Subject: 5-tonne crane for our standard hall

Hello,

We build light industrial halls and want our own single girder overhead crane in them, with very little height lost above the hook. We expect to sell 300 a year. One should cost no more than EUR 17,000 to build.

The runway rails are 19.5 m apart, 12.5 m above the floor, with heads 51 mm wide on beams whose top flanges are 300 mm wide. The hook has to reach the floor, and rise to within 650 mm of the rail's top. The roof leaves 1,400 mm above the rail. Two cranes often share a runway, so each may take up 4 m of it at most. The hook should travel at least 15 m across the hall.

The load is 5 t, duty group A4: about 12 full lifts an hour, usually 4 m high. At full load we want at least 4.5 m/min lifting, 18 m/min across and 25 m/min along the hall, and each motion must creep for placing machines. Load and hoist together may bend the girder by 1/1000 of the span. No wheel may press on the rail with more than 50 kN, and the crane may weigh 7 t.

It is driven by radio from the floor. If the power fails, everything must stop and hold. Each crane is tested with 125% load standing and 110% moving. The supply is 400 V three-phase from a conductor line on the inner side of one runway beam; we provide the collectors. The halls are dusty but dry, so electrical equipment should be IP54.

Loads on the road must stay under 2.5 m wide. Our steelwork and machining shop will build the cranes. Its cutting table takes plates up to 12 m long, and there is little money for tooling.

Regards,
Purchasing, hall systems

The designer's answer:

**What the hall really asks for**

The hard numbers are vertical: hook 650 mm below the rail, 1,400 mm above it. Next comes the girder, with 5 t plus about 1.2 t of hoist at midspan, or 60.8 kN. Sag of 19.5 mm then needs I = 60,800 × 19,500³ / (48 × 210,000 × 19.5) = 2.3 × 10⁹ mm⁴. The worst end load comes with the hoist against its stop, the worst wheel load on the flange with the hook at its lowest.

**Putting the drum beside the girder**

The obvious hoist hangs its drum under the girder. Drum and rope guide are 380 mm across. Hung 20 mm under the flange, they would end 119 mm lower than a 242 mm sheave whose axis lies 160 mm under it, and the hook would stop about 700 mm below the rail. So the drum goes beside the girder, its axis 760 mm off centre. The rope crosses under the flange to a lead sheave, goes down round the hook sheave and up to a wedge socket on a load pin. The two falls hang 46 mm either side of the girder's centreline, so the load itself doesn't tilt the hoist.

The hoist's own weight does. The electrical cabinet on the other side balances part of it. Two sprung rollers under the flange take the rest; each presses with 930 N × 145/65 = 2.1 kN.

**Two falls, and a sheave that follows the rope**

Two falls pull about 24.7 kN each. Four would halve that, but put twice the rope on the drum: 48 working turns in place of 24 on the same diameter. Even with a thinner rope, that makes a longer hoist. An 11 mm rope that breaks at 125 kN gives a factor of 5.1. The sheaves are 220 mm (20 rope diameters). The drum is 320 mm, because 220 mm would need 35 working turns in place of 24.

Over the lift the rope walks 298 mm along the drum. A fixed lead sheave, with 715 mm of free rope between it and the drum, would see up to 12° of fleet angle. It therefore slides along a chromed axle on two bronze bushes, led by the rope. A split nylon nut on the drum's empty grooves guides the rope on. With the hook at its lowest, 5.7 turns stay wound.

**A girder from thin plates**

In the HE A series, the lightest rolled beam that is stiff enough is the HE 800 A at 224 kg/m. A welded box with a 420 × 10 top, two 6 mm webs and a 500 × 20 bottom, 840 mm deep, weighs 188 kg/m and reaches 2.71 × 10⁹ mm⁴. Even with its diaphragms and stiffeners it saves about 0.5 t, and its closed section resists the twist from the offset drum. The 6 mm webs are 810 mm high, so an angle runs along each in the compressed zone, and 14 diaphragms stand 1,500 mm apart.

The bottom plate is also the hoist's track. A wheel presses with an estimated 24 kN, 57 mm outside the web. With the load spread at 45°, that bends the plate with 24,000 × 57 / (114 × 20²/6) = 180 N/mm², which sets the 20 mm. The girder's own bending comes on top; the combined stress and the fatigue of the web welds must be calculated before release.

No plate is longer than 11 m. The butt welds of webs, top and bottom lie 4.5, 5.0 and 5.5 m from midspan, so no two meet. Root gaps in the webs that open by 3 mm toward the top give 20 mm of camber.

**Carriages that come off for the road**

Welded to the girder, a 3.3 m carriage would make the load too wide. Each is bolted on with six M20, and a Ø120 disc sits in a bored seat to take the side forces. The seats are machined after the girder is welded, so the span doesn't depend on weld shrinkage. Cost decides the beam: 250 mm square hollow section, sawn and milled, in place of two more welded boxes. A wheelbase of 2.7 m is about a seventh of the span.

The collector mast's face hangs 195 mm from the rail's centre, 45 mm clear of the runway flange.

**Drives, and what happens without current**

The hoist motor gives 9 kW at 1,450 rpm through three gear stages of 142:1. The drum gets 9,550 × 9/1,450 × 142 × 0.94 = 7.9 kN m, against 24.7 × 0.16 = 4.0 from the load. That leaves a reserve for starting and for the test load. A 100 N m spring brake sits on the motor, where the load's share is 4,000/142 = 28 N m.

Across the hall, one gearmotor turns a cross shaft with a pinion at each side. Two motors would save the shaft but cost more. It gives 2.0 kN, against about 1.6 kN of rolling resistance and acceleration. Along the hall, a shaft across 19.5 m makes no sense, so each carriage has its own 0.85 kW gearmotor. Together they give 3.2 kN; rolling takes about 1.1 kN, 1% of the loaded crane's weight.

All motors run on inverters, which give the creep speeds. All brakes are set by springs.

**How the shop makes it**

At 300 a year, with little tooling money, most pieces are cut plate, sawn stock and turned bar. The long plates and those of 30 mm and more are cut by plasma, the others by laser. Bearing seats in the hoist frame are bored after welding. Gear case, lid, rail wheels, sheaves and hook block cheeks are sand-cast: wooden patterns are cheap, and the shapes get draft, fillets and stock on machined faces. The hoist's gears are hobbed and case-hardened, and their plain bores and bearing seats are ground. The hook is drop-forged, the one piece that justifies a die. Cabinets are laser-cut and folded.

Bought are motors, brake, bearings, track rollers, rope, socket, load pin, buffers, festoon track and carriers, and all switchgear.

**Order of assembly**

The girder is built upside down from its top plate: diaphragms, webs, bottom plate, end covers. The carriages get their wheels and are bolted under it. The drum side of the hoist is built on the bench, all but its cover. The drum screws into its rope guide, and the gear train is meshed outside and lowered into the case as one. That half is set on the flange, the counter side closes from the other side, and nuts on two shafts fix the width. Then come the girder's cabinet, the festoon, and the hook block with its rope.

**Check against the brief**

- Hook height: met, 580 mm below the rail. Height above: met, 1,250 mm over the festoon arms.
- Reach to the floor: met, 12.0 m of lift end 12.58 m below the rail; the floor is at 12.5 m.
- Runway length: met, 3.6 m of 4 m over the buffers.
- Travel across: met, 17.07 m between the buffers and about 16.5 m between the limit switches, for 15 m asked.
- Rail and runway: met, 70 mm between the wheels' flanges for the 51 mm head, and the mast clears the beam's flange. Supply: met, the mast has a 400 V, 32 A socket for the collectors, and the crane is laid out for 25 A.
- Cutting table: met, the longest plate is 11 m of 12 m.
- Radio control: a receiver sits in the girder's cabinet; to be tested.
- Sag: met by calculation, 16.5 mm of 19.5 mm.
- Speeds: met at rated motor speed, 5.1, 20.0 and 29.8 m/min against 4.5, 18 and 25. Creep: to be tested.
- Duty: met by the motor. 12 lifts of 4 m up and down take 19 minutes an hour, 31%, within the 40% that the motor's circuit is laid out for. Gear life is to be tested, the girder's fatigue in A4 to be calculated.
- Wheel load: met. The hoist puts 58 kN on the near end and half the bridge adds 24 kN, so 41 kN a wheel; the hoist's offset adds about 2. The limit is 50.
- Mass: met, about 6.1 t of 7 t, summed from the plates' volumes and catalogue weights.
- Holding without power: spring brakes on every motion; to be tested, as are the 125% and 110% loads.
- Road width: met, 2.43 m of 2.5 m over hoist and festoon arms once the carriages are off.
- IP54: the motors, the cabinets and the braking resistor are laid out for it, the cabinets still to be tested. The orders for travel motors, hoist brake, geared limit switch, load pin, cable glands and the devices in the cabinet door name no class yet and must ask for it. A vented resistor would be cheaper, but only IP20, and dust would settle on its hot, live parts. So it has a closed case of ribbed aluminium. That can't shed 3.5 kW as fast as it comes while 5 t is lowered, but it stores the heat: 12 m take 141 s, which warms its 18 kg by 3.5 × 141 / (18 × 0.85) = 32 K. At 12 lifts of 4 m it works 9.4 minutes an hour, or 0.55 kW on average. Its 0.68 m² shed that at an estimated 10 W/m²K, some 80 K above the air.
- Cost: not costed yet; parts and labour must be summed against the EUR 17,000 before release. Hollow-section carriages, one cross-travel motor and cast rather than tooled housings serve it.

Weak spots that stay open: the hook drifts about 150 mm along the girder over the full lift, since only one fall follows the drum. The buyer is still to be asked if that suits placing machines. At the festoon's end the hoist stops 1,640 mm from the rail, against 790 mm at the other, because the cable carriers park there. The hoist motor's pinion runs below the oil level, so the oil is drained before the motor comes off. The brake goes with it and nothing else holds the drum, so the empty hook is first set down on the floor. A warning plate at the motor must say so; it isn't in the model yet.

design.py (build123d, millimetres) builds the pieces and their assembly, and ends with product, the parts list, where each made piece names the folder of its shop programs. Its other words: bodies: what moves as one, the first standing still; joins: how the copies of a body hold; joints: a tree, each at 0 in the pose drawn; stops: copies that meet at the end of a range; couples: gears, screws, belts and cables; rolls: how it runs on the floor; springs: their two ends; cables: drawn only; order: each copy with the way it comes from, and how far; show: about six seconds of the product at work; stands: false if it is held, hung or bolted down; mounted: what a wall, door or bench holds; along: threaded on before the wire is fixed; carries: the load of its use; yearly: how many are made in a year; spec: the ratings, loads, sizes and flows of such a product; drives: what moves each axis; tools: tool points with their payload; harnesses: wires and cables with their ends, holds and runs, cut to length; fills: oil, gas, sand, potting or vacuum in a vessel, not drawn. Part 1 of 8:

FILE: design.py
"""Single girder overhead crane, 5 t x 19.5 m, with a low headroom rope hoist on two falls.

x is long travel, y runs along the girder. Sizes that end in _H are heights above the runway rail.
"""

import functools
from math import acos, atan2, cos, degrees, dist, hypot, pi, radians, sin, tan

from build123d import *


# ---------------------------------------------------------------- main sizes
LOAD_KG = 5000
SPAN = 19500
LIFT = 12000
RAIL_Z = 2430  # rail top above the underside of the hook
HOIST_Y = -1150
LOWERED = 1800  # hook below its upper limit

# ---------------------------------------------------------------- end carriages
CARRIAGE_L = 3300
BEAM, BEAM_WALL, BEAM_R = 250, 8, 12  # square hollow section
BEAM_TOP_H = 330
BEAM_H = BEAM_TOP_H - BEAM / 2
WHEEL_X = 1350
WHEEL_D, WHEEL_FLANGE_D, WHEEL_W = 250, 296, 114
TREAD_W = 70  # for a P24 rail, head 51 wide
AXLE_H = WHEEL_D / 2
AXLE_D, AXLE_COLLAR_D, AXLE_SHOULDER = 70, 75, 100
AXLE_KEY = (20, 12, 90, 7.5, 4.9)  # DIN 6885: width, height, length, depth in shaft, in hub
DRIVE_END_D, DRIVE_KEY = 40, (12, 8, 90, 5, 3.3)  # in the gearmotor's hollow shaft; DIN 6885
AXLE_NECK_D, AXLE_TAP_L = 55, 28
UNDERCUT = (2.5, 0.3)  # at the shafts' shoulders: width and depth of DIN 509, without its radii
AXLE_SEAL, CAP_SEAL = (AXLE_COLLAR_D, 100, 10), (AXLE_NECK_D, 72, 8)  # DIN 3760
AXLE_SEAL_AT, HOUSING_THROAT_D = -45, 85  # from the housing's flange
NOTCH_H = 148  # the beam's ends are cut away below this
PAD_T = 15  # bored and tapped together with the beam's wall after welding
HOUSING_D, HOUSING_L, HOUSING_FLANGE_D, HOUSING_FLANGE_T = 145, 58, 205, 16
HOUSING_SCREWS = (178, (36, 72, 108, 144))  # circle and angles
CAP_T, CAP_BOSS_D, CAP_BOSS_T = 8, 70, 4
CAP_RECESS_D, CAP_RECESS_T, CAP_TAP_L, NIPPLE_TAP_L = 98, 6, 16, 8
OPEN_CAP_T, GREASE_HOLE_D, GREASE_HOLE_R, OPEN_CAP_TURN = 14, 6, 43, 120  # its nipple points down and toward the buffer
AXLE_FLOAT = 1  # behind each cap, for the tolerance of the beam's width
HOUSING_COUNTERBORE, CAP_COUNTERBORE_D = (18, 10.5), 15
CAP_SCREWS = (130, (30, 150, 270))
SWEEP_T, SWEEP_FOOT_H, SWEEP_NOTCH_H = 15, 0, 45
BUFFER_D, BUFFER_L, BUFFER_H = 140, 150, 235
HAND_HOLE_D, HAND_HOLE_X, HAND_HOLE_H = 90, 360, 145
WHEEL_WINDOW = (WHEEL_FLANGE_D + 30, WHEEL_W + 26, 20)  # in the beam's floor
DRIVE_Y, DRIVE_T = 160, 120  # the travel gearbox: its face from the rail, its thickness
DRIVE_MOTOR_RISE, DRIVE_MOTOR_L, DRIVE_COWL_L = 195, 212, 85
TORQUE_Y, TORQUE_H = 125, 395
TORQUE_PLATE_T, TORQUE_LUG_T, TORQUE_PAD_T, TORQUE_EAR_T = 20, 30, 25, 10
TORQUE_BOLT, TORQUE_DOWEL = (-115, 90), (-30, 68)  # from the driven wheel and the rail
MAST, MAST_X, MAST_TOP_H, MAST_FOOT_H = 60, 505, 270, -880
MAST_PLATE, MAST_PLATE_H, MAST_SCREWS = (180, 200, 10), 185, (140, 130)
MAST_SPACER_L = 170  # it holds the mast 195 from the rail's centre, clear of a runway flange 300 wide
COLLECTORS_H = range(-840, -299, 60)  # the runway's four collectors bolt on here
SUPPLY_BOX, SUPPLY_BOX_H, SUPPLY_BOX_SCREWS, SUPPLY_OUTLET = (56, 70, 62), -70, (-59, 59), 36  # on the side away from the runway
SUPPLY_CABLE_D, SUPPLY_GROMMET_D, SUPPLY_GROMMETS = 13.4, 25, ((390, 240), (-280, 200))  # x and height
TRAVEL_LIMIT_X, TRAVEL_LIMIT_Y, CARRIAGE_STRIP_X, CARRIAGE_STRIP_H = -1200, -85, -760, 290  # on the far carriage
CROSS_SWITCH, CROSS_SWITCH_SCREWS, CROSS_LEVER_L = (66, 66, 80), (-42, 42), 300  # its rods stand 110 beyond the girder's end

# ---------------------------------------------------------------- girder
JOINT_W, JOINT_L, JOINT_T = 720, 285, 40
JOINT_BOLT_X, SLEEVED_BOLTS_Y, PLAIN_BOLT_Y = 310, (15, 75), -65  # y inboard of the rail
SLEEVE_BORE, SLEEVE_D, SLEEVE_L = 21, 40, 80
DISC_D, DISC_T, DISC_PLAY, DISC_HOLE_D, DISC_SEAT_T = 120, 15, 0.2, 50, 17
FLANGE_W, FLANGE_T = 500, 20
FLANGE_H = BEAM_TOP_H + JOINT_T  # the trolley's running face
TOP_W, TOP_T, TOP_H = 420, 10, 1190
BOX_W, WEB_T = 340, 6
# The webs' three lengths are butted with root gaps that open by 3 toward the top, which gives the girder 20 of camber; it is drawn straight
WEB_DEPTH = TOP_H - TOP_T - FLANGE_H
END_COVER_T = 10
GIRDER_L = SPAN + BEAM - 2 * END_COVER_T
FLANGE_L = SPAN + BEAM - 2 * JOINT_L
TOP_MID_L, WEB_MID_L, FLANGE_MID_L = 10000, 9000, 11000  # staggered butt welds
DIAPHRAGM_PITCH, DIAPHRAGM_GAP = 1500, 30
STIFFENER, STIFFENER_T, STIFFENER_L, STIFFENER_DROP = 40, 4, 9600, 200
STOP_X, STOP_H = 240, 452
STOP_FACES_Y = (-9510, 8660)
STOP_D, STOP_L, BUFFER_STUD_L = 125, 100, 38
STOP_ANGLE, STOP_ANGLE_T, STOP_ANGLE_W, STOP_ANGLE_X = 120, 15, 80, 222
STOP_BOLTS = (50, 95)  # behind the bracket's face
STOP_TAP_L = 22
LIFTING_PAD, LIFTING_Y, LIFTING_THREAD = (120, 120, 20), 3813, 24  # for two swivel hoist rings, each beside a diaphragm

# ---------------------------------------------------------------- festoon
TUBE_WALL = 3  # of the arms, the collector mast and the tow arm
ARM, ARM_L = 60, 1620
ARM_END_Y, ARM_FIRST_Y, ARM_PITCH, ARM_STORE_PITCH = 9120, -8040, 2760, 1120
ARMS_Y = [-ARM_END_Y, *(ARM_FIRST_Y + k * ARM_PITCH for k in range(6)), *(ARM_END_Y - k * ARM_STORE_PITCH for k in (2, 1, 0))]
ARM_SCREW_X = 130
TRACKS_X = (-910, -1320)  # the hoist's feed, and an empty one for a pendant
TRACK, TRACK_T, TRACK_SLOT = 40, 2.5, 14
TRACK_L, TRACK_COUNT, TRACK_START_Y = 3760, 5, -9160
HANGER_T = 10
CLIP_BOSS_T, JOINT_SCREWS, END_CLAMP_SCREWS, TRACK_STOP_L = 8, (-25, 25), (-24, 24), 26
TRACK_H = TOP_H - HANGER_T - TRACK / 2
LOOPS, LOOP_L, END_CLAMP_Y = 9, 2160, 9590
CARRIER_L, CARRIER_AXLES = 120, (-38, 38)  # stored, the carriers stand 125 apart
SADDLE_R, SADDLE_W, SADDLE_GAP, SADDLE_DROP = 40, 90, 7.5, 85  # two flat cables lie side by side; the drop: the saddle's crown below the track's middle
SADDLE_PAD_T, SADDLE_PAD_ANGLE = 4, 45  # the clamp's pad follows the saddle so far each way
TOW_DROP, TOW_ROPE_D, TOW_ROPE_DROP = 190, 3, 68
MOTOR_CABLE_D, CONTROL_CABLE_D, FLAT_CABLE_W = 10.7, 8, 33
CONDUIT_D, CONDUIT_WALL, CONDUIT_L, CONDUIT_START_Y = 25, 2, 9130, -9530  # two lengths under the top plate's edge
TIE_LUG, TIE_SLOTS, TIE_STRIPS_Y, TIE_STRIP_H = (40, 20, 5), (-210, -70, 70, 210), (8820, -9620), 870
GROMMET_D, GROMMETS_X, GROMMET_H = 22, (-480, 1100), 200

# ---------------------------------------------------------------- trolley (y from the middle of the hoist)
HOIST_L = 1100
NEAR_PLATE_T, FAR_PLATE_T = 15, 20
NEAR_Y, FAR_Y = NEAR_PLATE_T - HOIST_L / 2, HOIST_L / 2 - FAR_PLATE_T  # inner faces of the end plates
SIDE_X, SIDE_T, SIDE_FOOT_H, SIDE_TOP_H = 282, 30, 190, 545
SIDE_OUT_X = SIDE_X + SIDE_T
RUNNER_D, RUNNER_X, RUNNER_Y = 140, 200, 330  # trolley wheels: tread, inner face, half the wheelbase
RUNNER_H = FLANGE_H + RUNNER_D / 2
RUNNER_BEARINGS = (6, 28)  # from the wheel's inner face
RUNNER_RIM, RUNNER_R = (54, 76), 3
TRAVEL_GEARS = (3, 18, 64)  # module, pinion, wheel
CROSS_SHAFT_D, CROSS_END_D, CROSS_END_L = 28, 25, 90
CROSS_SHAFT_H = RUNNER_H - TRAVEL_GEARS[0] * sum(TRAVEL_GEARS[1:]) / 2
CROSS_KEY = (8, 7, 36, 4, 3.3)  # DIN 6885
PINION_X, PINION_L, PINION_HUB_D, PINION_HUB_L = 234, 44, 44, 19
CROSS_KEYS = (*((CROSS_SHAFT_D, s * (PINION_X + PINION_L / 2)) for s in (1, -1)), (CROSS_END_D, -SIDE_OUT_X - 60))  # shaft, x
TROLLEY_DRIVE_SCREWS = (115, (45, 135, 225, 315))
SUPPORT_D, SUPPORT_THREAD, SUPPORT_Y, SUPPORT_H, SUPPORT_SHOULDER_X = 60, 48, 480, 245, -215
SUPPORT_HOLE_D = SUPPORT_THREAD + 0.5
SUPPORT_PIN, SUPPORT_PIN_X = (3.6, 6, 60), SIDE_OUT_X + 42  # ISO 8752, as driven in: it keeps the outer nuts on
STUB_D, STUB_THREAD, STUB_SEAT_L, STUB_END_L = 40, 30, SIDE_T - 6, 43  # the thread begins under the washer and centres it
ROLLER_D, ROLLER_W, ROLLER_STUD, ROLLER_PITCH = 52, 24, 20, 1.5  # track roller KR 52
ROLLER_STUD_L, ROLLER_THREAD_L, ROLLER_NUT = 41, 17, (30, 10)  # its plain shank lies in a reamed hole
ROLLER_X, ROLLER_Y = FLANGE_W / 2 + 2 + ROLLER_D / 2, 470
ROLLER_SEAT, ROLLER_SEAT_H = (48, 65, 30), 347
ROCKER_X, ROCKER_Y, ROCKER_W, ROCKER_T = -264, 245, 44, 30  # two sprung rockers press a roller each under the flange
ROCKER_H = FLANGE_H - FLANGE_T - ROLLER_D / 2
ROLLER_ARM, SPRING_ARM = 65, 145  # from the pivot
ROCKER_GIVE, ROCKER_HOLE_D = 2, 45  # so far down, the roller's nut meets its hole in the side plate
ROCKER_BUSH, ROCKER_THREAD, ROCKER_BOLT_HEAD, ROCKER_PLAY = (20, 23), 16, (30, 10), 0.3
ROCKER_SPRING = (5, 30, 7, 80, 64)  # wire, outside, coils, free and fitted length: 930 N, or 2.1 kN at the roller
SPRING_PLATE_T, SPRING_SPIGOT, TENSION_SOCKET = 10, (19, 10), (12.5, 5)
SPRING_LUG, SPRING_LUG_H, TENSION_THREAD, TENSION_BOLT_L, SPIGOT_TAP_L = (40, 40, 15), 195, 12, 60, 20
CRADLE_T, CRADLE_TOP_H = 15, 330
KEEL_X, KEEL_T, KEEL_FOOT_H = -115, 25, 150  # 51 N/mm2 under the rated load
KEEL_BORE = SUPPORT_D + 0.2  # it hangs on the support shafts; bored in line with the side plate after welding
CROSS_PLATES_Y, ANCHOR_PLATE_Y = (-50, 420), -135  # their +y faces
COVER_X, COVER_EDGE_X, COVER_TOP_H, COVER_FOOT_H, COVER_R, COVER_T = 985, 775, 715, 330, 70, 1.5
TIE, TIE_TOP_X, TIE_LOW_H = 25, 895, 350
TORSION_X, TORSION_FOOT_H, TORSION_TOP_H, TORSION_T, TORSION_R = 450, 347, 530, 10, 15  # clear of the rope below and the guide beside it
STRIKER_NOSE, STRIKER_FLANGE_W = (-222, 130), 100  # the nose's x and height
TORSION_HOLE_D = 80  # the stub axle's nut and its socket pass
COVER_SCREW_IN, COVER_SCREW_H = 80, 620  # from the cover's ends; the upper pair in its side
COVER_SCREWS_Y = (NEAR_Y + COVER_SCREW_IN, FAR_Y - COVER_SCREW_IN)
COVER_LUG_L = 100
LID_X, LID_H, LID_SIZE, LID_SCREWS = 760, 505, (235, 185), (195, 145)
TOW, TOW_X, TOW_Y, TOW_H, TOW_FINGER_D = 40, -780, 350, 265, 24
LUGS_Y = {  # cables under the frame
    "hoist motor": 490, "brake": 468, "encoder": 446, "resistor": -239, "drum limit": -200, "load pin": -270, "block limit": -170}
GUARD_W, GUARD_T, GUARD_PLAY, GUARD_DRAIN = 28, 3, 3, 8  # round the travel gears; the drain is half its angle
SLING_HOLE_D, SLING_HOLE = 30, (545, 585)
CROSS_LIMIT, CROSS_LIMIT_X, CROSS_LIMIT_Y, CROSS_LIMIT_SCREWS = (40, 70, 44), -288, -215, (-44, 44)
CROSS_LIMIT_LANES = {"near limit": (595, -230), "far limit": (695, -205)}  # the height of each switch and its magnet, the y of its cable
LIMIT_BRACKET, MAGNET_D, MAGNET_T, MAGNET_BOSS, MAGNET_TAP_L = (110, 175, 8), 40, 14, (50, 37), 18
CROSS_LIMIT_LEAD = 300  # each switch trips so far ahead of the buffers
BLOCK_LIMIT, BLOCK_LIMIT_Y, BLOCK_LIMIT_H, BLOCK_LIMIT_SCREWS = (40, 135, 40), -55, 130, ((-15, 45), (15, 105))  # from its lever's shaft
BLOCK_LEVER_ARM, BLOCK_LEVER_AT, BLOCK_LEVER_DIP, BLOCK_LEVER_LIFT, BLOCK_LIMIT_TAP_L = (70, 8, 14), 29, 43, 30, 13
PADDLE_W, PADDLE_T, PADDLE_ROOT_W, PADDLE_STATIONS, PADDLE_SCREWS = 70, 3, 16, (30, 200, 350), (40, 60)  # from the lever's shaft
RUNG_W, RUNG_T, RUNG_SLOT, RUNGS_H = 30, 5, (8, 12), (745, 395)  # on the tow mast, under the saddle's two lanes
TOW_FOOT, TOW_SCREWS = (96, 130, 10), (64, 95)

# ---------------------------------------------------------------- reeving
ROPE_D, GROOVE_R = 11, 5.9  # 8 compacted strands on a steel core, grade 2160, 125 kN
SHEAVE_D, SHEAVE_RIM_D, SHEAVE_W = 220, 242, 34
FALL_X, FALL_Y = -46, 100  # the live fall; the dead fall hangs opposite
BLOCK_TURN = degrees(atan2(-FALL_X, FALL_Y))
LEAD_X, LEAD_H = FALL_X + SHEAVE_D / 2, 190
LEAD_AXLE_D, LEAD_AXLE_PLAY, LEAD_BORE = 70, 0.2, 85  # the play is that before the axle is chromed and the bushes are pressed in
LEAD_BUSH_L, GREASE_ROOM, LEAD_WIPER_W = 35, 8, 8  # two bushes at 7 N/mm2, with the grease between them
LEAD_HUB, HOOK_SHEAVE_HUB = (120, 96), (134, 48)  # diameter and length
HUB_NIPPLE_LEAN, HUB_NIPPLE_AT, HUB_NIPPLE_ROOM = 50, 21, (18, 2.1, 25)  # from the bore; the spanner's room: diameter, from, to
KEEPER_ROD_D, KEEPER_ROD_ANGLE = 12, 135
AXLE_KEEPER, AXLE_KEEPER_X, AXLE_KEEPER_SCREWS = (30, 100, 8), -44, 64  # DIN 15058
KEEPER_PLAY = 0.6  # in the axle's slot, for plate that is rolled within 0.35
ANCHOR_H, LOAD_PIN_D, LOAD_PIN_FLAG, SOCKET_L, SOCKET_PLAY = 275, 30, 40, 190, 2

# ---------------------------------------------------------------- drum and gearing
DRUM_X, DRUM_H = 760, 505
DRUM_PITCH_D, DRUM_D, DRUM_BORE, DRUM_L = 320, 317, 284, 510
GROOVE_LEAD, GROOVE_TURNS = 12.5, 33  # left-handed, with the sheaves' round seat of DIN 15061
DRUM_DISC_T, DRUM_DISC_IN, DRUM_SHAFT_D = 20, 12, 100  # the bearings' seats are ground after welding
DRUM_SPLINE = (2, 38)  # involute: module, teeth
DRUM_RELIEF_W, HOB_RUN_OUT, DRUM_SLOT = 13, 18, (5, 6)
TAIL_Y, CLAMP_BOLT_Y, CLAMP_ANGLES, ROPE_CLAMP = 445, 465, (30, 60, 90), (25, 20)
BULKHEAD_Y, BULKHEAD_T = -50, 15  # bored in line with the far end plate after welding
DRUM_BEARING_Y = -58
DRUM_HOUSING_D, DRUM_HOUSING_T = 130, 15
DRUM_HOUSING_SCREWS = (156, (45, 135, 225, 315))
LIMIT_SCREWS, LIMIT_TAP_L = (92, (0, 180)), 11
GUIDE_D, GUIDE_FROM, GUIDE_TO = 380, -40, 30  # the rope guide, from where the rope leaves
GUIDE_STEP, GUIDE_SLOT_W, GUIDE_SLOT_FLOOR, GUIDE_EAR_R, GUIDE_BLEND_R = -10, 18, -146, 26, 10
GUIDE_BORE, GUIDE_CREST_D = DRUM_D + 0.8, 311  # its thread has the rope's round flanks, and stands 3 deep in the empty grooves
GUIDE_MOUTH_D, GUIDE_MOUTH_ANGLE = 319, 120  # both ends of the thread are countersunk past its root, as on a nut
GUIDE_BAR_D, GUIDE_BAR_OFFSET, GUIDE_BAR_SLOT = 25, 215, (29, 25.6)  # in its slot, the bar only keeps the ring from turning
GUIDE_NIPPLE_ANGLE, GUIDE_GREASE_D = 60, 4
GUIDE_SCREWS_X, GUIDE_SCREW_EDGE = (-204, 239), 9  # its halves part at y = 0, so that it is changed with the drum in place
FORK_ANGLES, GUIDE_LOBE_W, GUIDE_LOBE_R = (45, 135), 44, 216  # two sprung rollers hold the last turn in its groove
FORK_D, FORK_BORE, FORK_ENDS, FORK_GAP, FORK_STROKE = 24.2, 24.5, (-7, 22), (10, 12), 3  # from the roller's pin
PRESSURE_ROLLER, ROLLER_PIN, PIN_SLOT, ROLLER_BITE = (5.1, 20, 9.6), (5, 32), (6, 15), 0.5  # the bite is into the rope
FORK_SPRING, FORK_POCKET = (1.5, 14, 3, 19, 14), (14.5, 7)  # wire, outside, coils, free and fitted length: 45 N
SPRING_PLUG, SPRING_PLUG_TAP_L = (26, 12, 31, 4, 12), 15  # M26 x 1.5
RESISTOR_X, RESISTOR_H, RESISTOR_BOLTS = 470, 440, ((-70, 75), (70, 75), (-55, -85))
RESISTOR_L, RESISTOR_GLAND_L = 440, 25
MOTOR_X, MOTOR_H = 870, 165
MOTOR_FLANGE_D, MOTOR_FLANGE_T, MOTOR_SPIGOT_D = 300, 14, 230  # the flange of IEC 132 B5; the shaft has seats for pinion, brake and fan
MOTOR_SCREWS = (265, (45, 135, 225, 315))
MOTOR_L, MOTOR_SHAFT_D, MOTOR_END_D, MOTOR_SPIGOT_L, MOTOR_RECESS_T = 355, 30, 24, 4, 4.5
MOTOR_KEY = (8, 7, 22, 4, 3.3)  # DIN 6885
BRAKE_L, BRAKE_SCREWS = 80, (170, range(0, 360, 60))
BRAKE_HUB, BRAKE_KEY = (28, 35), (8, 7, 32, 4, 3.3)  # bore and length; DIN 6885
FAN_AT, FAN_L = 470, 40
ENCODER_RING, ENCODER_RING_AT, ENCODER_HEAD, ENCODER_R, ENCODER_SCREWS = (48, 14), 7, (36, 20, 24), 43, (-18, 18)  # on the brake's back
SHIELD_D, SHIELD_LUG_W = 200, 24  # the air leaves the cowl between three lugs, and runs along the fins
COWL_D, COWL_T, COWL_FROM, COWL_L, COWL_SCREWS = 265, 1.5, 330, 260, (0, 180, 270)
BRAKE_LEAD_AT, ENCODER_LEAD_AT, COWL_GROMMET_D, COWL_R, COWL_VENT_D, COWL_PLAY = 410, 448, 14, 45, 10, 0.5
STAGES = ((2, 22, 103), (2.5, 17, 111), (4, 17, 79))  # normal module, pinion, wheel
HELICES = (15, 0, 0)  # the fast stage is helical, with a right-handed pinion
FACES = ((44, 64), (110, 140), (44, 99))  # each wheel's teeth, from the case's back; pinions are wider
PINION_OVER = 3
GEAR_HUBS_D, GEAR_HUB_R, GEAR_HOLES_D = (58, 80, 100), 1.5, (20, 25, 25)
FIRST_HUB, SECOND_HUB = (35, 34, 66), (48, 104, 143)  # bore, from, to
FIRST_KEY, SECOND_KEY = (10, 8, 28, 5, 3.3), (14, 9, 32, 5.5, 3.8)  # DIN 6885
SLOW_SHAFT_ANGLE = -70
CASE_DEPTH, CASE_WALL, CASE_FLOOR, CASE_SPIGOT_D = 146, 8, 10, 326
GASKET_T, GASKET_SQUEEZE, CASE_LID_T, CASE_BLEND_R, SHAFT_FLOAT = 1, 0.12, 18, 8, 0.4
RIB_T, RIB_R, RIB_EDGE_R = 9, 3, 2
CASE_RIBS, LID_RIBS = {20: 177, 70: 177, 120: 177, 170: 177, 210: 199}, {20: 135, 110: 135, 200: 135}  # angle and reach from the shaft
CASE_SPIGOT_L, CASE_BOSS_D, CASE_BOLT_OUT, SPOT_FACE = 12, 28, 17, (22, 2)
CASE_LUG_D, CASE_LUG_OUT, CASE_LUG_T, CASE_LUG_HOLE = 36, 24, 12, (9, 16, 5)  # hold the castings on the mill, and the open case on the frame
CASE_DOWEL, CASE_DOWEL_L, OIL_PLUG_THREAD, CASE_TAP_L = 10, 16, 16, 25
LID_DOWEL_D, LID_SLOT_L, LID_SLOT_T = CASE_DOWEL + 0.02, 12, 11  # the first dowel places the lid; the second, in a slot, only aims it
FRAME_DOWEL = (12, 28)  # sets the case to the motor's pinion, and takes the drum's torque into the frame
OUTPUT_SEAL, OUTPUT_SEAL_AT, INPUT_SEAL = (DRUM_SHAFT_D, 120, 10), -8, (55, 72, 8)  # DIN 3760
INPUT_THROAT_D, MOTOR_HOLE_D, SEAL_SLEEVE_AT, SEAL_SLEEVE_L = 60, 80, -8, 24  # the motor comes off with its pinion, through the seal
CASE_LID_AT = CASE_DEPTH + GASKET_T - GASKET_SQUEEZE
OUTPUT_BEARING_AT, FLOOR_BEARING_AT = 6, 12
RETAINER_D, RETAINER_T, RETAINER_SCREWS, RETAINER_TAP_L = 184, 4, (168, (20, 110, 200, 290)), 15

# ---------------------------------------------------------------- hook block (z from the underside of the hook)
HOOK_SEAT_D, HOOK_SEAT_Z, HOOK_SHANK_D, HOOK_HOLE_D, HOOK_THREAD = 75, 88, 35, 35.5, 30
HOOK_NECK_R, HOOK_NECK_L = 4, 6  # the undercut below the thread, ground after tempering
HOOK_ROWS = (  # angle round the seat, inner and outer radius, thickness
    (143, 39, 91, 42), (175, 37.5, 93.5, 44), (205, 37.5, 92, 44), (237, 37.5, 90, 43), (270, 37.5, 88, 41),
    (300, 37.5, 84, 38), (330, 37.5, 76, 32), (357, 39, 68, 25), (22, 45, 62, 16))
LATCH_PIN, LATCH_L, LATCH_W, LATCH_T = (27, 180), 74, 20, 1.5
LATCH_BACK, LATCH_LEAN, LATCH_OPEN = 8, 5, 40
LATCH_RIVET_D, LATCH_RIVET_HEAD, LATCH_HOLE_D = 4, (7, 2.4), 4.2  # DIN 660; it turns in the hook's lug
SPRING_LEGS = (((3.5, 1.7, 0), (6.2, 1.7, -28)), ((-2.5, -1.7, 2.5), (-10, -1.7, -4)))  # root and tip, from the latch's pin
BLOCK_FOOT_Z, BLOCK_TOP_Z, BLOCK_R, BLOCK_T = 225, 455, 140, 66
SHEAVE_Z, THRUST_Z, HOOK_NUT_D, HOOK_NUT_FLATS, HOOK_NUT_T = 415, 240, 56, 50, 33
BLOCK_POCKET_T, BLOCK_BOSS_D, BLOCK_BOSS_AT, NUT_ROOM_L, NUT_PIN_DROP, SPRING_SLOT = 28, 73, 24, 59, 7, (28, 5, 10)
NUT_PIN = (3.6, 6, 50)  # ISO 8752, as driven in
BLOCK_BOLT_Y, BLOCK_BOLT_Z, BLOCK_BOLT_SEAT, SHEAVE_PIN_D, PIN_SEAT = 50, 265, 26, 40, 54

# ---------------------------------------------------------------- cabinets, on the -x side of girder and trolley
CABINET_W, CABINET_HIGH, CABINET_DEEP, CABINET_T, CABINET_RIM = 460, 700, 250, 1.5, 20
CABINET_POST_W, CABINET_POST_T, CABINET_POST_L = 30, 20, 650
CABINET_SCREWS, CABINET_HOLE_D = (370, 610), 10
BRIDGE_CABINET_Y, BRIDGE_CABINET_H, HOIST_CABINET_Y, HOIST_CABINET_H = 9200, 770, 40, 550
DOOR_GAP, DOOR_SEAL_T, DOOR_LIP, DOOR_INSET = 10.5, 15, 10.5, 1  # the seal is squeezed by 30%
DOOR_AT = CABINET_DEEP + DOOR_GAP  # its inner face
HINGE_X, HINGES_Y, HINGE_SCREWS_Y, HINGE_REACH = CABINET_W / 2 + 12, (-250, 250), (-14, 14), 42
WELD_NUT_PILOT = (7, 0.7)  # DIN 929 M5: diameter and height
LOCK_X, LOCK_GRIP = -185, DOOR_GAP + 2 * CABINET_T
DEVICE_HOLE_D, STOP_BUTTON, HORN = 22.5, (125, 60), (125, 135)  # IEC 60947-5-1, 22 mm
DOOR_SWITCH_Y, DOOR_SWITCH_AT, DOOR_MAGNET_X, SWITCH_SCREWS_Y = 200, CABINET_DEEP - 19, -196, (-11, 11)
VENT, VENT_GRILLE, VENT_Y, VENT_AT = 125, 148, 262, 125
EARTH_FLANGE_T, EARTH_LUG_T, EARTH_WASHER, DOOR_STUD = 2, 1, (6.1, 9.9, 1.6), (185, 160)
GIRDER_STUD, TROLLEY_STUD = (255, 135), (-270, -180)  # on the far joint plate, and beside the hoist cabinet
GLAND_HOLE_PLAY = 0.5
GLANDS = (  # thread, across, from the back: in the bridge cabinet, then in the hoist cabinet
    {"power": (40, -41, 90), "control": (40, 60, 90), "far motor": (25, 17, 165), "near motor": (25, 67, 165), "supply": (25, -115, 90),
     "travel limit": (16, -160, 90), "aerial": (16, 150, 165)},
    {"power": (40, -41, 90), "control": (40, 60, 90), "hoist motor": (25, 30, 175), "resistor": (25, 90, 175), "trolley motor": (25, 168, 165),
     "brake": (16, -160, 90), "encoder": (16, -122, 90), "drum limit": (16, 113, 55), "load pin": (16, 120, 105), "near limit": (16, 203, 55),
     "far limit": (16, 166, 55), "block limit": (16, 173, 105)})
FLAT_GLANDS, ROUND_GLANDS = ("power", "control"), ("far motor", "near motor", "hoist motor", "resistor", "trolley motor")
SMALL_GLANDS = ("travel limit", "brake", "encoder", "drum limit", "load pin", *CROSS_LIMIT_LANES, "block limit")
PANEL_SIZE, PANEL_T, PANEL_SPACER, PANEL_SCREWS = (410, 650), 3, (8, 20, 12), (280, 616)  # tapped spacers, welded into the shell
PANEL_ACCESS_D = 20  # the cabinet's own bolts go in through the panel
PANEL_AT = CABINET_T + PANEL_SPACER[2] + PANEL_T  # its front face
DIN_RAIL_L, DIN_RAIL_X, DIN_RAILS_Y = 144, -88, (165, -42)
TERMINAL_RAIL_L, TERMINAL_RAIL_X, TERMINAL_RAIL_Y = 380, 10, -222
ISOLATOR_X, COUPLING_BLADE = -127, (13, 4, 9)
DUCT_W, DUCT_HIGH, DUCT_T, DUCT_SLOT, DUCT_PITCH = 40, 80, 2, 14, 20
DUCTS_X, DUCTS_Y, LONG_DUCT_L, SHORT_DUCT_L = -163, (270, 60, -145), 346, 146  # where the level ducts begin
UPRIGHT_DUCT_X, UPRIGHT_DUCT_L = -185, DUCTS_Y[0] - DUCTS_Y[2] + DUCT_W
FIXING_INSET, WIRES_AT, TERMINAL_DROP = 12, 44, 23  # screws from the ends of rails and ducts; wires above the panel, and behind a device's nose
UNIT_TERMINALS = (42, 12, {1: 6, -1: 12})  # on inverters and transformer: width, height, count for power above and for control below
JACKET_END = 35  # a drive's cable is stripped so far above its gland
TIE_MOUNT_T = 7
# units screwed to the panels: x, y, width, height, depth
BRIDGE_INVERTER, TRANSFORMER = (42, 45, 110, 150, 140), (152, -23, 100, 110, 100)
HOIST_INVERTER, TROLLEY_INVERTER = (55, 62, 140, 280, 170), (168, -3, 70, 150, 170)
BRIDGE_RESISTOR, TROLLEY_RESISTOR = ((x, y, 30, 120, 60) for x, y in ((110, 182), (188, 165)))
PANEL_UNITS = ((BRIDGE_INVERTER, TRANSFORMER, BRIDGE_RESISTOR), (HOIST_INVERTER, TROLLEY_INVERTER, TROLLEY_RESISTOR))
RAIL_DEVICES = {  # width, height, depth, terminals a side
    "Isolator": (54, 80, 76, 3), "Circuit breaker": (54, 80, 80, 3), "Branch breaker": (54, 80, 80, 3), "Contactor": (45, 85, 96, 5),
    "Stop relay": (22.5, 90, 100, 4), "Radio receiver": (72, 56, 66, 18), "Brake rectifier": (22.5, 80, 70, 2), "Overload relay": (45, 90, 70, 6),
    "Power terminals": (33, 50, 62, 4), "Terminal strip": (42, 50, 62, 12), "Distribution block": (62, 50, 62, 12), "Earth bar": (42, 50, 62, 6),
    "Brake contactor": (18, 85, 70, 4), "Speed monitor": (30, 56, 66, 6), "Brake breaker": (18, 80, 80, 2), "Bypass relay": (22.5, 80, 76, 3)}

# ---------------------------------------------------------------- standard parts
HEXAGONS = {6: (10, 4, 5.2), 8: (13, 5.3, 6.8), 10: (16, 6.4, 8.4), 12: (18, 7.5, 10.8), 16: (24, 10, 14.8), 20: (30, 12.5, 18),
            30: (46, 18.7, 25.6), 48: (75, 30, 38)}  # across flats, head, nut
HEXAGON_EDGE = 0.06  # the chamfer, as a share of the flats
PITCHES = {4: 0.7, 5: 0.8, 6: 1, 8: 1.25, 10: 1.5, 12: 1.75, 16: 2, 20: 2.5, 24: 3, 30: 3.5, 48: 5}
WASHERS = {6: (6.4, 12, 1.6), 8: (8.4, 16, 1.6), 20: (21, 37, 3), 30: (31, 56, 4)}
WEDGE_WASHERS = {10: (10.7, 16.6, 2), 12: (13, 19.5, 2)}  # under the screws that turn with a shaft
BEARINGS = {6205: (25, 52, 15), 6206: (30, 62, 16), 6208: (40, 80, 18), 6212: (60, 110, 22), 6217: (85, 150, 28),
            6308: (40, 90, 23), 51207: (35, 62, 18)}
BALL_SHARE, BALL_PLAY = 0.3, 0.1  # a ball's diameter as a share of outside less bore, and its room in the groove
CIRCLIPS = {24: (22.9, 30, 1.2), 28: (26.6, 35, 1.5), 40: (37.5, 48, 1.75), 70: (67, 83, 2.5)}  # groove, free edge, thickness
PRESS, SEAT, SLIP = 0.05, 0.011, 0.05  # on the shaft's diameter
HEAVY_PRESS = 0.09  # the bridge wheels, the lead sheave's bushes, and the second gear, which is shrunk on and so holds three times the load's torque
SEAL_GRIP = 0.3  # a shaft seal is so much larger than its seat
SEAL_LEAD_IN = (2.3, 4)  # DIN 3760: depth and length
DOWEL_GRIP, PIN_GRIP = 0.03, 0.02  # a dowel's hole is reamed so much under; less for small pins and in grey iron
RING_GRIP = 0.035  # P7, where a bearing's outer ring turns under the load
RING_PLAY = 0.015  # H7, where a standing outer ring slides into its seat by hand: the pinion shafts' four, held by case and lid
DRAFT, POCKET_DRAFT, FORGING_DRAFT, CAST_R = 1.2, 2, 7, 4
EDGE_BREAK = 0.5  # on the free cut edges of the large plates, for hands and paint
CENTRE_HOLE_L, END_TAP_L = 4.5, 25
KEY_R, KEY_EDGE = 0.5, 0.6  # the corners of keyways, and the keys' chamfer that clears them
BACKLASH, SPLINE_PLAY, ROOT_R = 0.04, 0.03, 0.5  # in modules: off each tooth, and at the pinions' roots
SPLINE_ANGLE = 25

# ---------------------------------------------------------------- worked out
BEAM_L = CARRIAGE_L - 2 * SWEEP_T
MAST_Y = (SPAN - BEAM) / 2 - MAST_PLATE[2] - 1.5 * MAST
AXLE_END = AXLE_SHOULDER + BEARINGS[6212][2]
CAP_REACH, CAP_TOP, CAP_SPIGOT_D = BEAM / 2 + HOUSING_FLANGE_T - AXLE_END - AXLE_FLOAT, CAP_T + CAP_BOSS_T, BEARINGS[6212][1] - 2 * SLIP
CROSS_RANGE = [STOP_FACES_Y[0] + HOIST_L / 2 - HOIST_Y, STOP_FACES_Y[1] - HOIST_L / 2 - HOIST_Y]
LEAD_AXLE_END = CROSS_PLATES_Y[1] + 18
GROOVE_PATH_R, GROOVE_ENDS = (DRUM_PITCH_D - ROPE_D) / 2 + GROOVE_R, (GROOVE_LEAD, (GROOVE_TURNS + 1) * GROOVE_LEAD)
FORK_R = (DRUM_PITCH_D + ROPE_D + PRESSURE_ROLLER[1]) / 2 - ROLLER_BITE
KEEPER_SLOT_FLOOR, KEEPER_SLOT_W = -AXLE_KEEPER_X - AXLE_KEEPER[0] / 2, AXLE_KEEPER[2] + KEEPER_PLAY
LIFT_PER_DEGREE = pi * DRUM_PITCH_D / 360 / 2
LOOP_PITCH = (END_CLAMP_Y - HOIST_Y - TOW_Y) / LOOPS
TOW_BEAM_L, TOW_RISE = -TOW_X - TOW / 2 - SIDE_OUT_X - TOW_FOOT[2], TRACK_H - TOW_DROP - TOW_H


# ================================================================ places, sketches and features
WAYS = {"+x": ((1, 0, 0), (0, 1, 0)), "-x": ((-1, 0, 0), (0, -1, 0)), "+y": ((0, 1, 0), (-1, 0, 0)),
        "-y": ((0, -1, 0), (1, 0, 0)), "+z": ((0, 0, 1), (1, 0, 0)), "-z": ((0, 0, -1), (1, 0, 0))}
CUT = Mode.SUBTRACT
SIDES = (1, -1)


def at(x=0, y=0, z=0, way="+z", turn=0):
    """A place whose own z points that way; lying down, its own y points up."""
    z_dir, x_dir = WAYS[way]
    return Location(Plane((x, y, z), x_dir, z_dir)) * Rot(0, 0, turn)


def toward(side, axis):
    return ("+" if side > 0 else "-") + axis


def polar(radius, angle, centre=(0, 0)):
    return centre[0] + radius * cos(radians(angle)), centre[1] + radius * sin(radians(angle))


def bearing_angle(a, b):
    """The direction from a to b."""
    return degrees(atan2(b[1] - a[1], b[0] - a[0]))


def circle_of(pattern, centre=(0, 0)):
    return [polar(pattern[0] / 2, angle, centre) for angle in pattern[1]]


def corners_of(pattern, centre=(0, 0)):
    return [(centre[0] + u * pattern[0] / 2, centre[1] + v * pattern[1] / 2) for u in SIDES for v in SIDES]


def on(z, points):
    return [Pos(x, y, z) for x, y in points]


def outline(points, plane=Plane.XY):
    """A polygon; a third number rounds that corner."""
    with BuildSketch(plane) as sketch:
        turn = sum(a[0] * b[1] - a[1] * b[0] for a, b in zip(points, [*points[1:], points[0]]))
        Polygon(*[p[:2] for p in points][::1 if turn > 0 else -1], align=None)
        for x, y, radius in (p for p in points if len(p) == 3):
            fillet(sketch.vertices().sort_by_distance((x, y, 0))[0], radius)
    return sketch.sketch


def both_sides(points):
    """Half an outline, and its mirror image across x = 0."""
    return [*points, *((-x, *rest) for x, *rest in points[::-1])]


def profile(points):
    """Half a section in (radius, z), to revolve about z."""
    return outline(points, Plane.XZ)


def stepped(start, *steps, edge=1):
    """Half the section of a shaft from z = start: (diameter, to z) for each step, both ends chamfered."""
    points, z = [], start
    for d, end in steps:
        points += [(d / 2, z), (d / 2, end)]
        z = end
    first, last = points[0][0], points[-1][0]
    return profile([(0, start), (first - edge, start), (first, start + edge), *points[1:-1], (last, z - edge), (last - edge, z), (0, z)])


def groove_at(size, z):
    """Two steps of a shaft: its seat up to z, then a DIN 471 groove."""
    return (size, z), (CIRCLIPS[size][0], z + CIRCLIPS[size][2] + 0.1)


def seat_up_to(d, z):
    """Two steps of a shaft: a seat, and its undercut before a shoulder at z."""
    return (d, z - UNDERCUT[0]), (d - 2 * UNDERCUT[1], z)


def seat_beyond(d, shoulder, end):
    return (d - 2 * UNDERCUT[1], shoulder + UNDERCUT[0]), (d, end)


def relief(d):
    """DIN 76 behind a thread: diameter and width."""
    return d - 1.4 * PITCHES[d], 2 * PITCHES[d]


def thread_beyond(d, shoulder, end):
    return (relief(d)[0], shoulder + relief(d)[1]), (d, end)


def rounded(width, height, radius, z=0, centre=(0, 0)):
    with BuildSketch(Plane.XY.offset(z)) as sketch:
        with Locations(centre):
            RectangleRounded(width, height, radius)
    return sketch.sketch


def square_tube(size, wall, radius, plane=Plane.XY):
    with BuildSketch(plane) as sketch:
        RectangleRounded(size, size, radius)
        RectangleRounded(size - 2 * wall, size - 2 * wall, radius - wall, mode=CUT)
    return sketch.sketch


def folded(points, thickness, radius, plane):
    """The section of a sheet whose outer face runs through the points, turning left by 90 degrees at each."""
    ways = [bearing_angle(a, b) + 90 for a, b in zip(points, points[1:])]
    inner = [(*polar(thickness, after, polar(thickness, before, p)), radius) for p, before, after in zip(points[1:], ways, ways[1:])]
    outer = [points[0], *((*p, radius + thickness) for p in points[1:-1]), points[-1]]
    return outline([*outer, polar(thickness, ways[-1], points[-1]), *inner[::-1], polar(thickness, ways[0], points[0])], plane)


def belt(circles, z=0):
    """The outline drawn taut round (centre, radius) circles, listed anticlockwise."""
    pairs = list(zip(circles, [*circles[1:], circles[0]]))
    normals = [bearing_angle(a, b) - degrees(acos((ra - rb) / dist(a, b))) for (a, ra), (b, rb) in pairs]
    with BuildSketch(Plane.XY.offset(z)) as sketch:
        with BuildLine():
            for k, ((a, ra), (b, rb)) in enumerate(pairs):
                CenterArc(a, ra, normals[k - 1], (normals[k] - normals[k - 1]) % 360)
                Line(polar(ra, normals[k], a), polar(rb, normals[k], b))
        make_face()
    return sketch.sketch


def teeth(module, count, z=0, angle=20, thinned=BACKLASH, room=0, helix=0):
    """Involute teeth across the axis, thinned by so many modules; one tooth lies on +x. A hub's splines leave room over tips and roots."""
    pitch, angle = pitch_d(module, count, helix) / 2, degrees(atan2(tan(radians(angle)), cos(radians(helix))))
    base, root, tip = pitch * cos(radians(angle)), pitch - (1.25 - 2 * room) * module, pitch + (1 + room) * module

    def half(radius):
        pressure = acos(min(base / radius, 1))
        return degrees((pi / 2 - thinned) / count + tan(radians(angle)) - radians(angle) - tan(pressure) + pressure)

    foot, rounding = max(base, root), min(ROOT_R * module, 0.9 * (base - root)) * (root < base)
    radii = [foot + (tip - foot) * (k / 4) ** 1.5 for k in range(5)]
    edges, toe = [], half(foot) + degrees(rounding / root)
    for k in range(count):
        mid, gap = 360 * k / count, 360 * (k + 0.5) / count
        for side in SIDES:
            edges.append(Edge.make_spline([Vector(polar(r, mid + side * half(r))) for r in radii]))
            if rounding:
                flank = mid + side * half(base)
                edges.append(Edge.make_line(polar(root + rounding, flank), polar(base, flank)))
                edges.append(Edge.make_tangent_arc(polar(root + rounding, flank), polar(-1, flank), polar(root, mid + side * toe)))
        edges.append(Edge.make_three_point_arc(polar(tip, mid - half(tip)), polar(tip, mid), polar(tip, mid + half(tip))))
        edges.append(Edge.make_three_point_arc(polar(root, mid + toe), polar(root, gap), polar(root, 2 * gap - mid - toe)))
    face = Face(Wire(edges))
    return Pos(0, 0, z) * (face if face.normal_at().Z > 0 else -face)


def meshing(angle, count, other, direction):
    """How a gear of `other` teeth stands, which lies in that direction from one of `count` teeth at `angle`."""
    return direction + 180 + 180 / other - (angle - direction) * count / other


def splines(size, z=0, hub=False):
    """Side-fitting involute splines; the play comes off the shaft."""
    return teeth(*size, z, SPLINE_ANGLE, 0, 0.1) if hub else teeth(*size, z, SPLINE_ANGLE, SPLINE_PLAY)


def pitch_d(module, count, helix):
    return module * count / cos(radians(helix))


def tooth_lead(module, count, helix):
    return pi * pitch_d(module, count, helix) / tan(radians(helix))


def toothed(module, count, helix, start, end):
    """Spur or helical teeth from z = start to end; half way, one tooth lies on +x."""
    section = teeth(module, count, start, helix=helix)
    if helix:
        twist = 360 * (end - start) / tooth_lead(module, count, helix)
        add(Solid.extrude_linear_with_rotation(section.rotate(Axis.Z, -twist / 2), (0, 0, start), (0, 0, end - start), twist))
    else:
        extrude(section, end - start)


def tip_d(module, count):
    return module * (count + 2)


def boss(d, height, *places, mode=Mode.ADD):
    """Cylinders that stand on the places."""
    with Locations(*places or [(0, 0, 0)]):
        Cylinder(d / 2, height, align=(Align.CENTER, Align.CENTER, Align.MIN), mode=mode)


def drill(d, depth, *places):
    """Holes from the places, against their z. Tapped holes have the thread's major diameter."""
    with Locations(*places):
        Cylinder(d / 2, depth, align=(Align.CENTER, Align.CENTER, Align.MAX), mode=CUT)


def tap_drill(thread, pitch=None):
    return round(thread - (pitch or PITCHES[thread]) + 0.01, 1)


def tap_blind(d, depth, *places):
    drill(d, depth, *places)
    drill(tap_drill(d), depth + 3 * PITCHES[d], *places)


def drafted(sketch, start, end, angle=DRAFT):
    """A sketch in xy as a solid that narrows from z = start to z = end."""
    with BuildPart() as part:
        extrude(sketch, abs(end - start), taper=angle)
        if end < start:
            mirror(about=Plane.XY, mode=Mode.REPLACE)
    return Pos(0, 0, start) * part.part


def discs(d, centres):
    with BuildSketch() as sketch:
        with Locations(*centres):
            Circle(d / 2)
    return sketch.sketch


def cast_boss(d, foot, top, centre=(0, 0), stock=0):
    """With draft and a fillet, from a wall at z = foot."""
    way, lean = (1 if top > foot else -1), tan(radians(POCKET_DRAFT))
    root = d / 2 + abs(top - foot) * lean
    revolve(Pos(*centre) * profile([(0, foot - way), (root + CAST_R, foot - way), (root + CAST_R, foot), (root, foot, CAST_R),
                                    (d / 2 - stock * lean, top + way * stock), (0, top + way * stock)]), Axis((*centre, 0), (0, 0, 1)))


def cast_on(part, sketch, foot, top):
    """A rib or lug with draft and rounded edges, filleted into all that it meets above z = foot."""
    with BuildPart(mode=Mode.PRIVATE) as rib:
        add(drafted(sketch, foot, top, POCKET_DRAFT))
        fillet(rib.edges().group_by(Axis.Z)[-1], RIB_EDGE_R)
    add(rib.part)
    fillet(part.edges(Select.NEW).filter_by_position(Axis.Z, foot + 0.5, top + 0.5), RIB_R)


def centre_holes(*places):
    """For the lathe's and the grinder's centres, 60 degrees."""
    with Locations(*places):
        Cone(0, CENTRE_HOLE_L * tan(radians(30)), CENTRE_HOLE_L, align=(Align.CENTER, Align.CENTER, Align.MAX), mode=CUT)


def seal_lead_in(d, z):
    """The cone that lifts a seal's lip onto a land which ends at z."""
    depth, length = SEAL_LEAD_IN
    revolve(profile([(d / 2 - depth, z), (d / 2, z), (d / 2, z - length)]), Axis.Z, mode=CUT)


def block(xs, ys, zs, mode=Mode.ADD):
    with Locations((sum(xs) / 2, sum(ys) / 2, sum(zs) / 2)):
        Box(*(abs(b - a) for a, b in (xs, ys, zs)), mode=mode)

def rim_edges(part):
    """The outline of a flat plate, on both faces."""
    faces = part.faces().sort_by(Axis.Z)
    return ShapeList([*faces[0].outer_wire().edges(), *faces[-1].outer_wire().edges()])


def key_place(key, d, z):
    """The floor of a key seat on the +x side of a shaft, its middle at z."""
    return at(d / 2 - key[3], 0, z, "+x", 90)


def key_seat(key, d, z):
    with BuildPart(mode=Mode.PRIVATE) as seat:
        with BuildSketch():
            SlotOverall(key[2], key[0])
        extrude(amount=key[1])
        fillet(seat.edges().group_by(Axis.Z)[0], KEY_R)
    add(key_place(key, d, z) * seat.part, mode=CUT)


def keyed_bore(key, d, start, end):
    floor, half = d / 2 + key[4], key[0] / 2
    drill(d, end - start, (0, 0, end))
    extrude(outline([(0, -half), (floor, -half, KEY_R), (floor, half, KEY_R), (0, half)], Plane.XY.offset(start)), end - start, mode=CUT)


# ================================================================ plain and standard shapes
def plate(width, length, thickness):
    with BuildPart() as part:
        with BuildSketch():
            Rectangle(width, length)
        extrude(amount=thickness)
    return part.part


def ring(inner, outer, height):
    with BuildPart() as part:
        with BuildSketch():
            Circle(outer / 2)
            Circle(inner / 2, mode=CUT)
        extrude(amount=height)
    return part.part


def bush(inner, outer, height, edge=1):
    with BuildPart() as part:
        revolve(stepped(0, (outer, height), edge=edge), Axis.Z)
        Hole(inner / 2)
    return part.part


def rod(d, length, edge=1):
    with BuildPart() as part:
        revolve(stepped(0, (d, length), edge=edge), Axis.Z)
    return part.part


@functools.cache
def hexagon(flats, height):
    corner, edge = flats / 2 / cos(radians(30)) + 0.05, HEXAGON_EDGE * flats
    with BuildPart() as part:
        with BuildSketch():
            RegularPolygon(flats / 2, 6, major_radius=False)
        extrude(amount=height)
        revolve(profile([(0, 0), (flats / 2 - 0.05, 0), (corner, edge), (corner, height - edge), (flats / 2 - 0.05, height), (0, height)]),
                Axis.Z, mode=Mode.INTERSECT)
    return part.part


def hex_socket(flats, depth, z):
    with BuildSketch(Plane.XY.offset(z)) as sketch:
        RegularPolygon(flats / 2, 6, major_radius=False)
    extrude(sketch.sketch, -depth, mode=CUT)


def hex_bolt(d, length):
    with BuildPart() as part:
        revolve(profile([(0, -length), (d / 2 - 0.6, -length), (d / 2, 0.6 - length), (d / 2, 0), (0, 0)]), Axis.Z)
        add(hexagon(*HEXAGONS[d][:2]))
    return part.part


def hex_nut(d, insert=False):
    flats, _, height = HEXAGONS[d]
    with BuildPart() as part:
        add(hexagon(flats, height))
        if insert:
            revolve(profile([(0, height), (0.47 * flats, height), (0.4 * flats, height + 0.3 * d), (0, height + 0.3 * d)]), Axis.Z)
        Hole(d / 2)
    return part.part


def cap_screw(d, length):
    head, key = {5: (8.5, 4), 6: (10, 5), 8: (13, 6), 10: (16, 8), 12: (18, 10)}[d]
    with BuildPart() as part:
        revolve(stepped(-length, (d, 0), (head, d), edge=0.6), Axis.Z)
        hex_socket(key, 0.55 * d, d)
    return part.part


def button_screw(d, length):
    head, height, key = {5: (9.5, 2.75, 3), 6: (10.5, 3.3, 4)}[d]
    with BuildPart() as part:
        revolve(profile([(0, -length), (d / 2, -length), (d / 2, 0), (head / 2, 0), (head / 2, height, 0.85 * height), (0, height)]), Axis.Z)
        hex_socket(key, 0.6 * height, height)
    return part.part


def inner_ring(number):
    d, outer, width = BEARINGS[number]
    return ring(d, d + 0.32 * (outer - d), width)


def outer_ring(number):
    d, outer, width = BEARINGS[number]
    return ring(d + 0.32 * (outer - d) + 0.6, outer, width)


def ball_track(number, play=0):
    """The section of the room that a bearing's balls run through."""
    d, outer, width = BEARINGS[number]
    with BuildSketch(Plane.XZ) as sketch:
        with Locations(((d + outer) / 4, width / 2)):
            Circle(BALL_SHARE * (outer - d) / 2 + play)
    return sketch.sketch


def grooved_inner_ring(number):
    with BuildPart() as part:
        add(inner_ring(number))
        revolve(ball_track(number, BALL_PLAY), Axis.Z, mode=CUT)
    return part.part


def outer_ring_with_balls(number):
    """In a sliding seat, the balls in the inner ring's raceway are what keeps it from leaving its shoulder."""
    with BuildPart() as part:
        add(outer_ring(number))
        revolve(ball_track(number), Axis.Z)
    return part.part


def circlip(size):
    groove, edge, thickness = CIRCLIPS[size]
    with BuildPart() as part:
        add(ring(min(groove, edge), max(groove, edge), thickness))
        block((-size, 0), (-size / 16, size / 16), (0, thickness), CUT)
    return part.part


def spring_pin(bore, d, length):
    with BuildPart() as part:
        add(bush(bore, d, length, 0.5))
        block((0, d), (-0.25, 0.25), (0, length), CUT)
    return part.part


def shaft_seal(shaft, seat, width):
    return ring(shaft, seat + SEAL_GRIP, width)


def coil_spring(size):
    wire, outside, _, _, fitted = size
    return ring(outside - 2 * wire, outside, fitted)


def screw_plug(d, length, collar_d, collar_t, key):
    """DIN 908."""
    with BuildPart() as part:
        revolve(stepped(-length, (d, 0), (collar_d, collar_t), edge=0.6), Axis.Z)
        hex_socket(key, 7, collar_t)
    return part.part


def parallel_key(key):
    with BuildPart() as part:
        with BuildSketch():
            SlotOverall(key[2], key[0])
        extrude(amount=key[1])
        chamfer(part.edges().filter_by(Axis.Z, reverse=True), KEY_EDGE)
    return part.part


def buffer(d, length, stud):
    with BuildPart() as part:
        revolve(profile([(0, -BUFFER_STUD_L), (stud / 2, -BUFFER_STUD_L), (stud / 2, 0), (d / 2, 0), (0.46 * d, length, d / 12), (0, length)]), Axis.Z)
    return part.part


def make_grease_nipple():
    with BuildPart() as part:
        revolve(stepped(-5.5, (10, 0), (5, 9), (6.5, 12.5)), Axis.Z)
        add(hexagon(11, 4))
    return part.part


# ================================================================ girder
def arm_holes(end):
    """In the near (-1), middle (0) or far (+1) top plate."""
    middle, length = end * (GIRDER_L + TOP_MID_L) / 4, (GIRDER_L - TOP_MID_L) / 2 if end else TOP_MID_L
    return [(s * ARM_SCREW_X, y - middle, TOP_T) for y in ARMS_Y if abs(y - middle) < length / 2 for s in SIDES]


def flange_plate(width, length, thickness):
    """Its long edges stay free; its ends are welded."""
    with BuildPart() as part:
        add(plate(width, length, thickness))
        chamfer(part.edges().filter_by(Axis.Y), EDGE_BREAK)
    return part.part


def make_middle_top_plate():
    with BuildPart() as part:
        add(flange_plate(TOP_W, TOP_MID_L, TOP_T))
        drill(10, TOP_T, *arm_holes(0))
        drill(LIFTING_THREAD, TOP_T, *[(0, s * LIFTING_Y, TOP_T) for s in SIDES])
    return part.part


def make_lifting_pad():
    with BuildPart() as part:
        add(plate(*LIFTING_PAD))
        Hole(LIFTING_THREAD / 2)
    return part.part


def end_top_plate(end):
    with BuildPart() as part:
        add(flange_plate(TOP_W, (GIRDER_L - TOP_MID_L) / 2, TOP_T))
        drill(10, TOP_T, *arm_holes(end))
    return part.part


def make_near_top_plate():
    return end_top_plate(-1)


def make_far_top_plate():
    return end_top_plate(1)


def make_middle_web():
    return plate(WEB_MID_L, WEB_DEPTH, WEB_T)


def make_end_web():
    return plate((GIRDER_L - WEB_MID_L) / 2, WEB_DEPTH, WEB_T)


def make_middle_bottom_plate():
    with BuildPart() as part:
        add(flange_plate(FLANGE_W, FLANGE_MID_L, FLANGE_T))
        Hole(5)  # vent and drain of the box
    return part.part


def make_near_bottom_plate():
    return flange_plate(FLANGE_W, (FLANGE_L - FLANGE_MID_L) / 2, FLANGE_T)


def far_stop_holes():
    bracket = STOP_FACES_Y[1] + STOP_L - (FLANGE_L + FLANGE_MID_L) / 4
    return [(s * STOP_ANGLE_X, bracket + back, FLANGE_T) for s in SIDES for back in STOP_BOLTS]


def make_far_bottom_plate():
    with BuildPart() as part:
        add(make_near_bottom_plate())
        drill(12, FLANGE_T, *far_stop_holes())
    return part.part
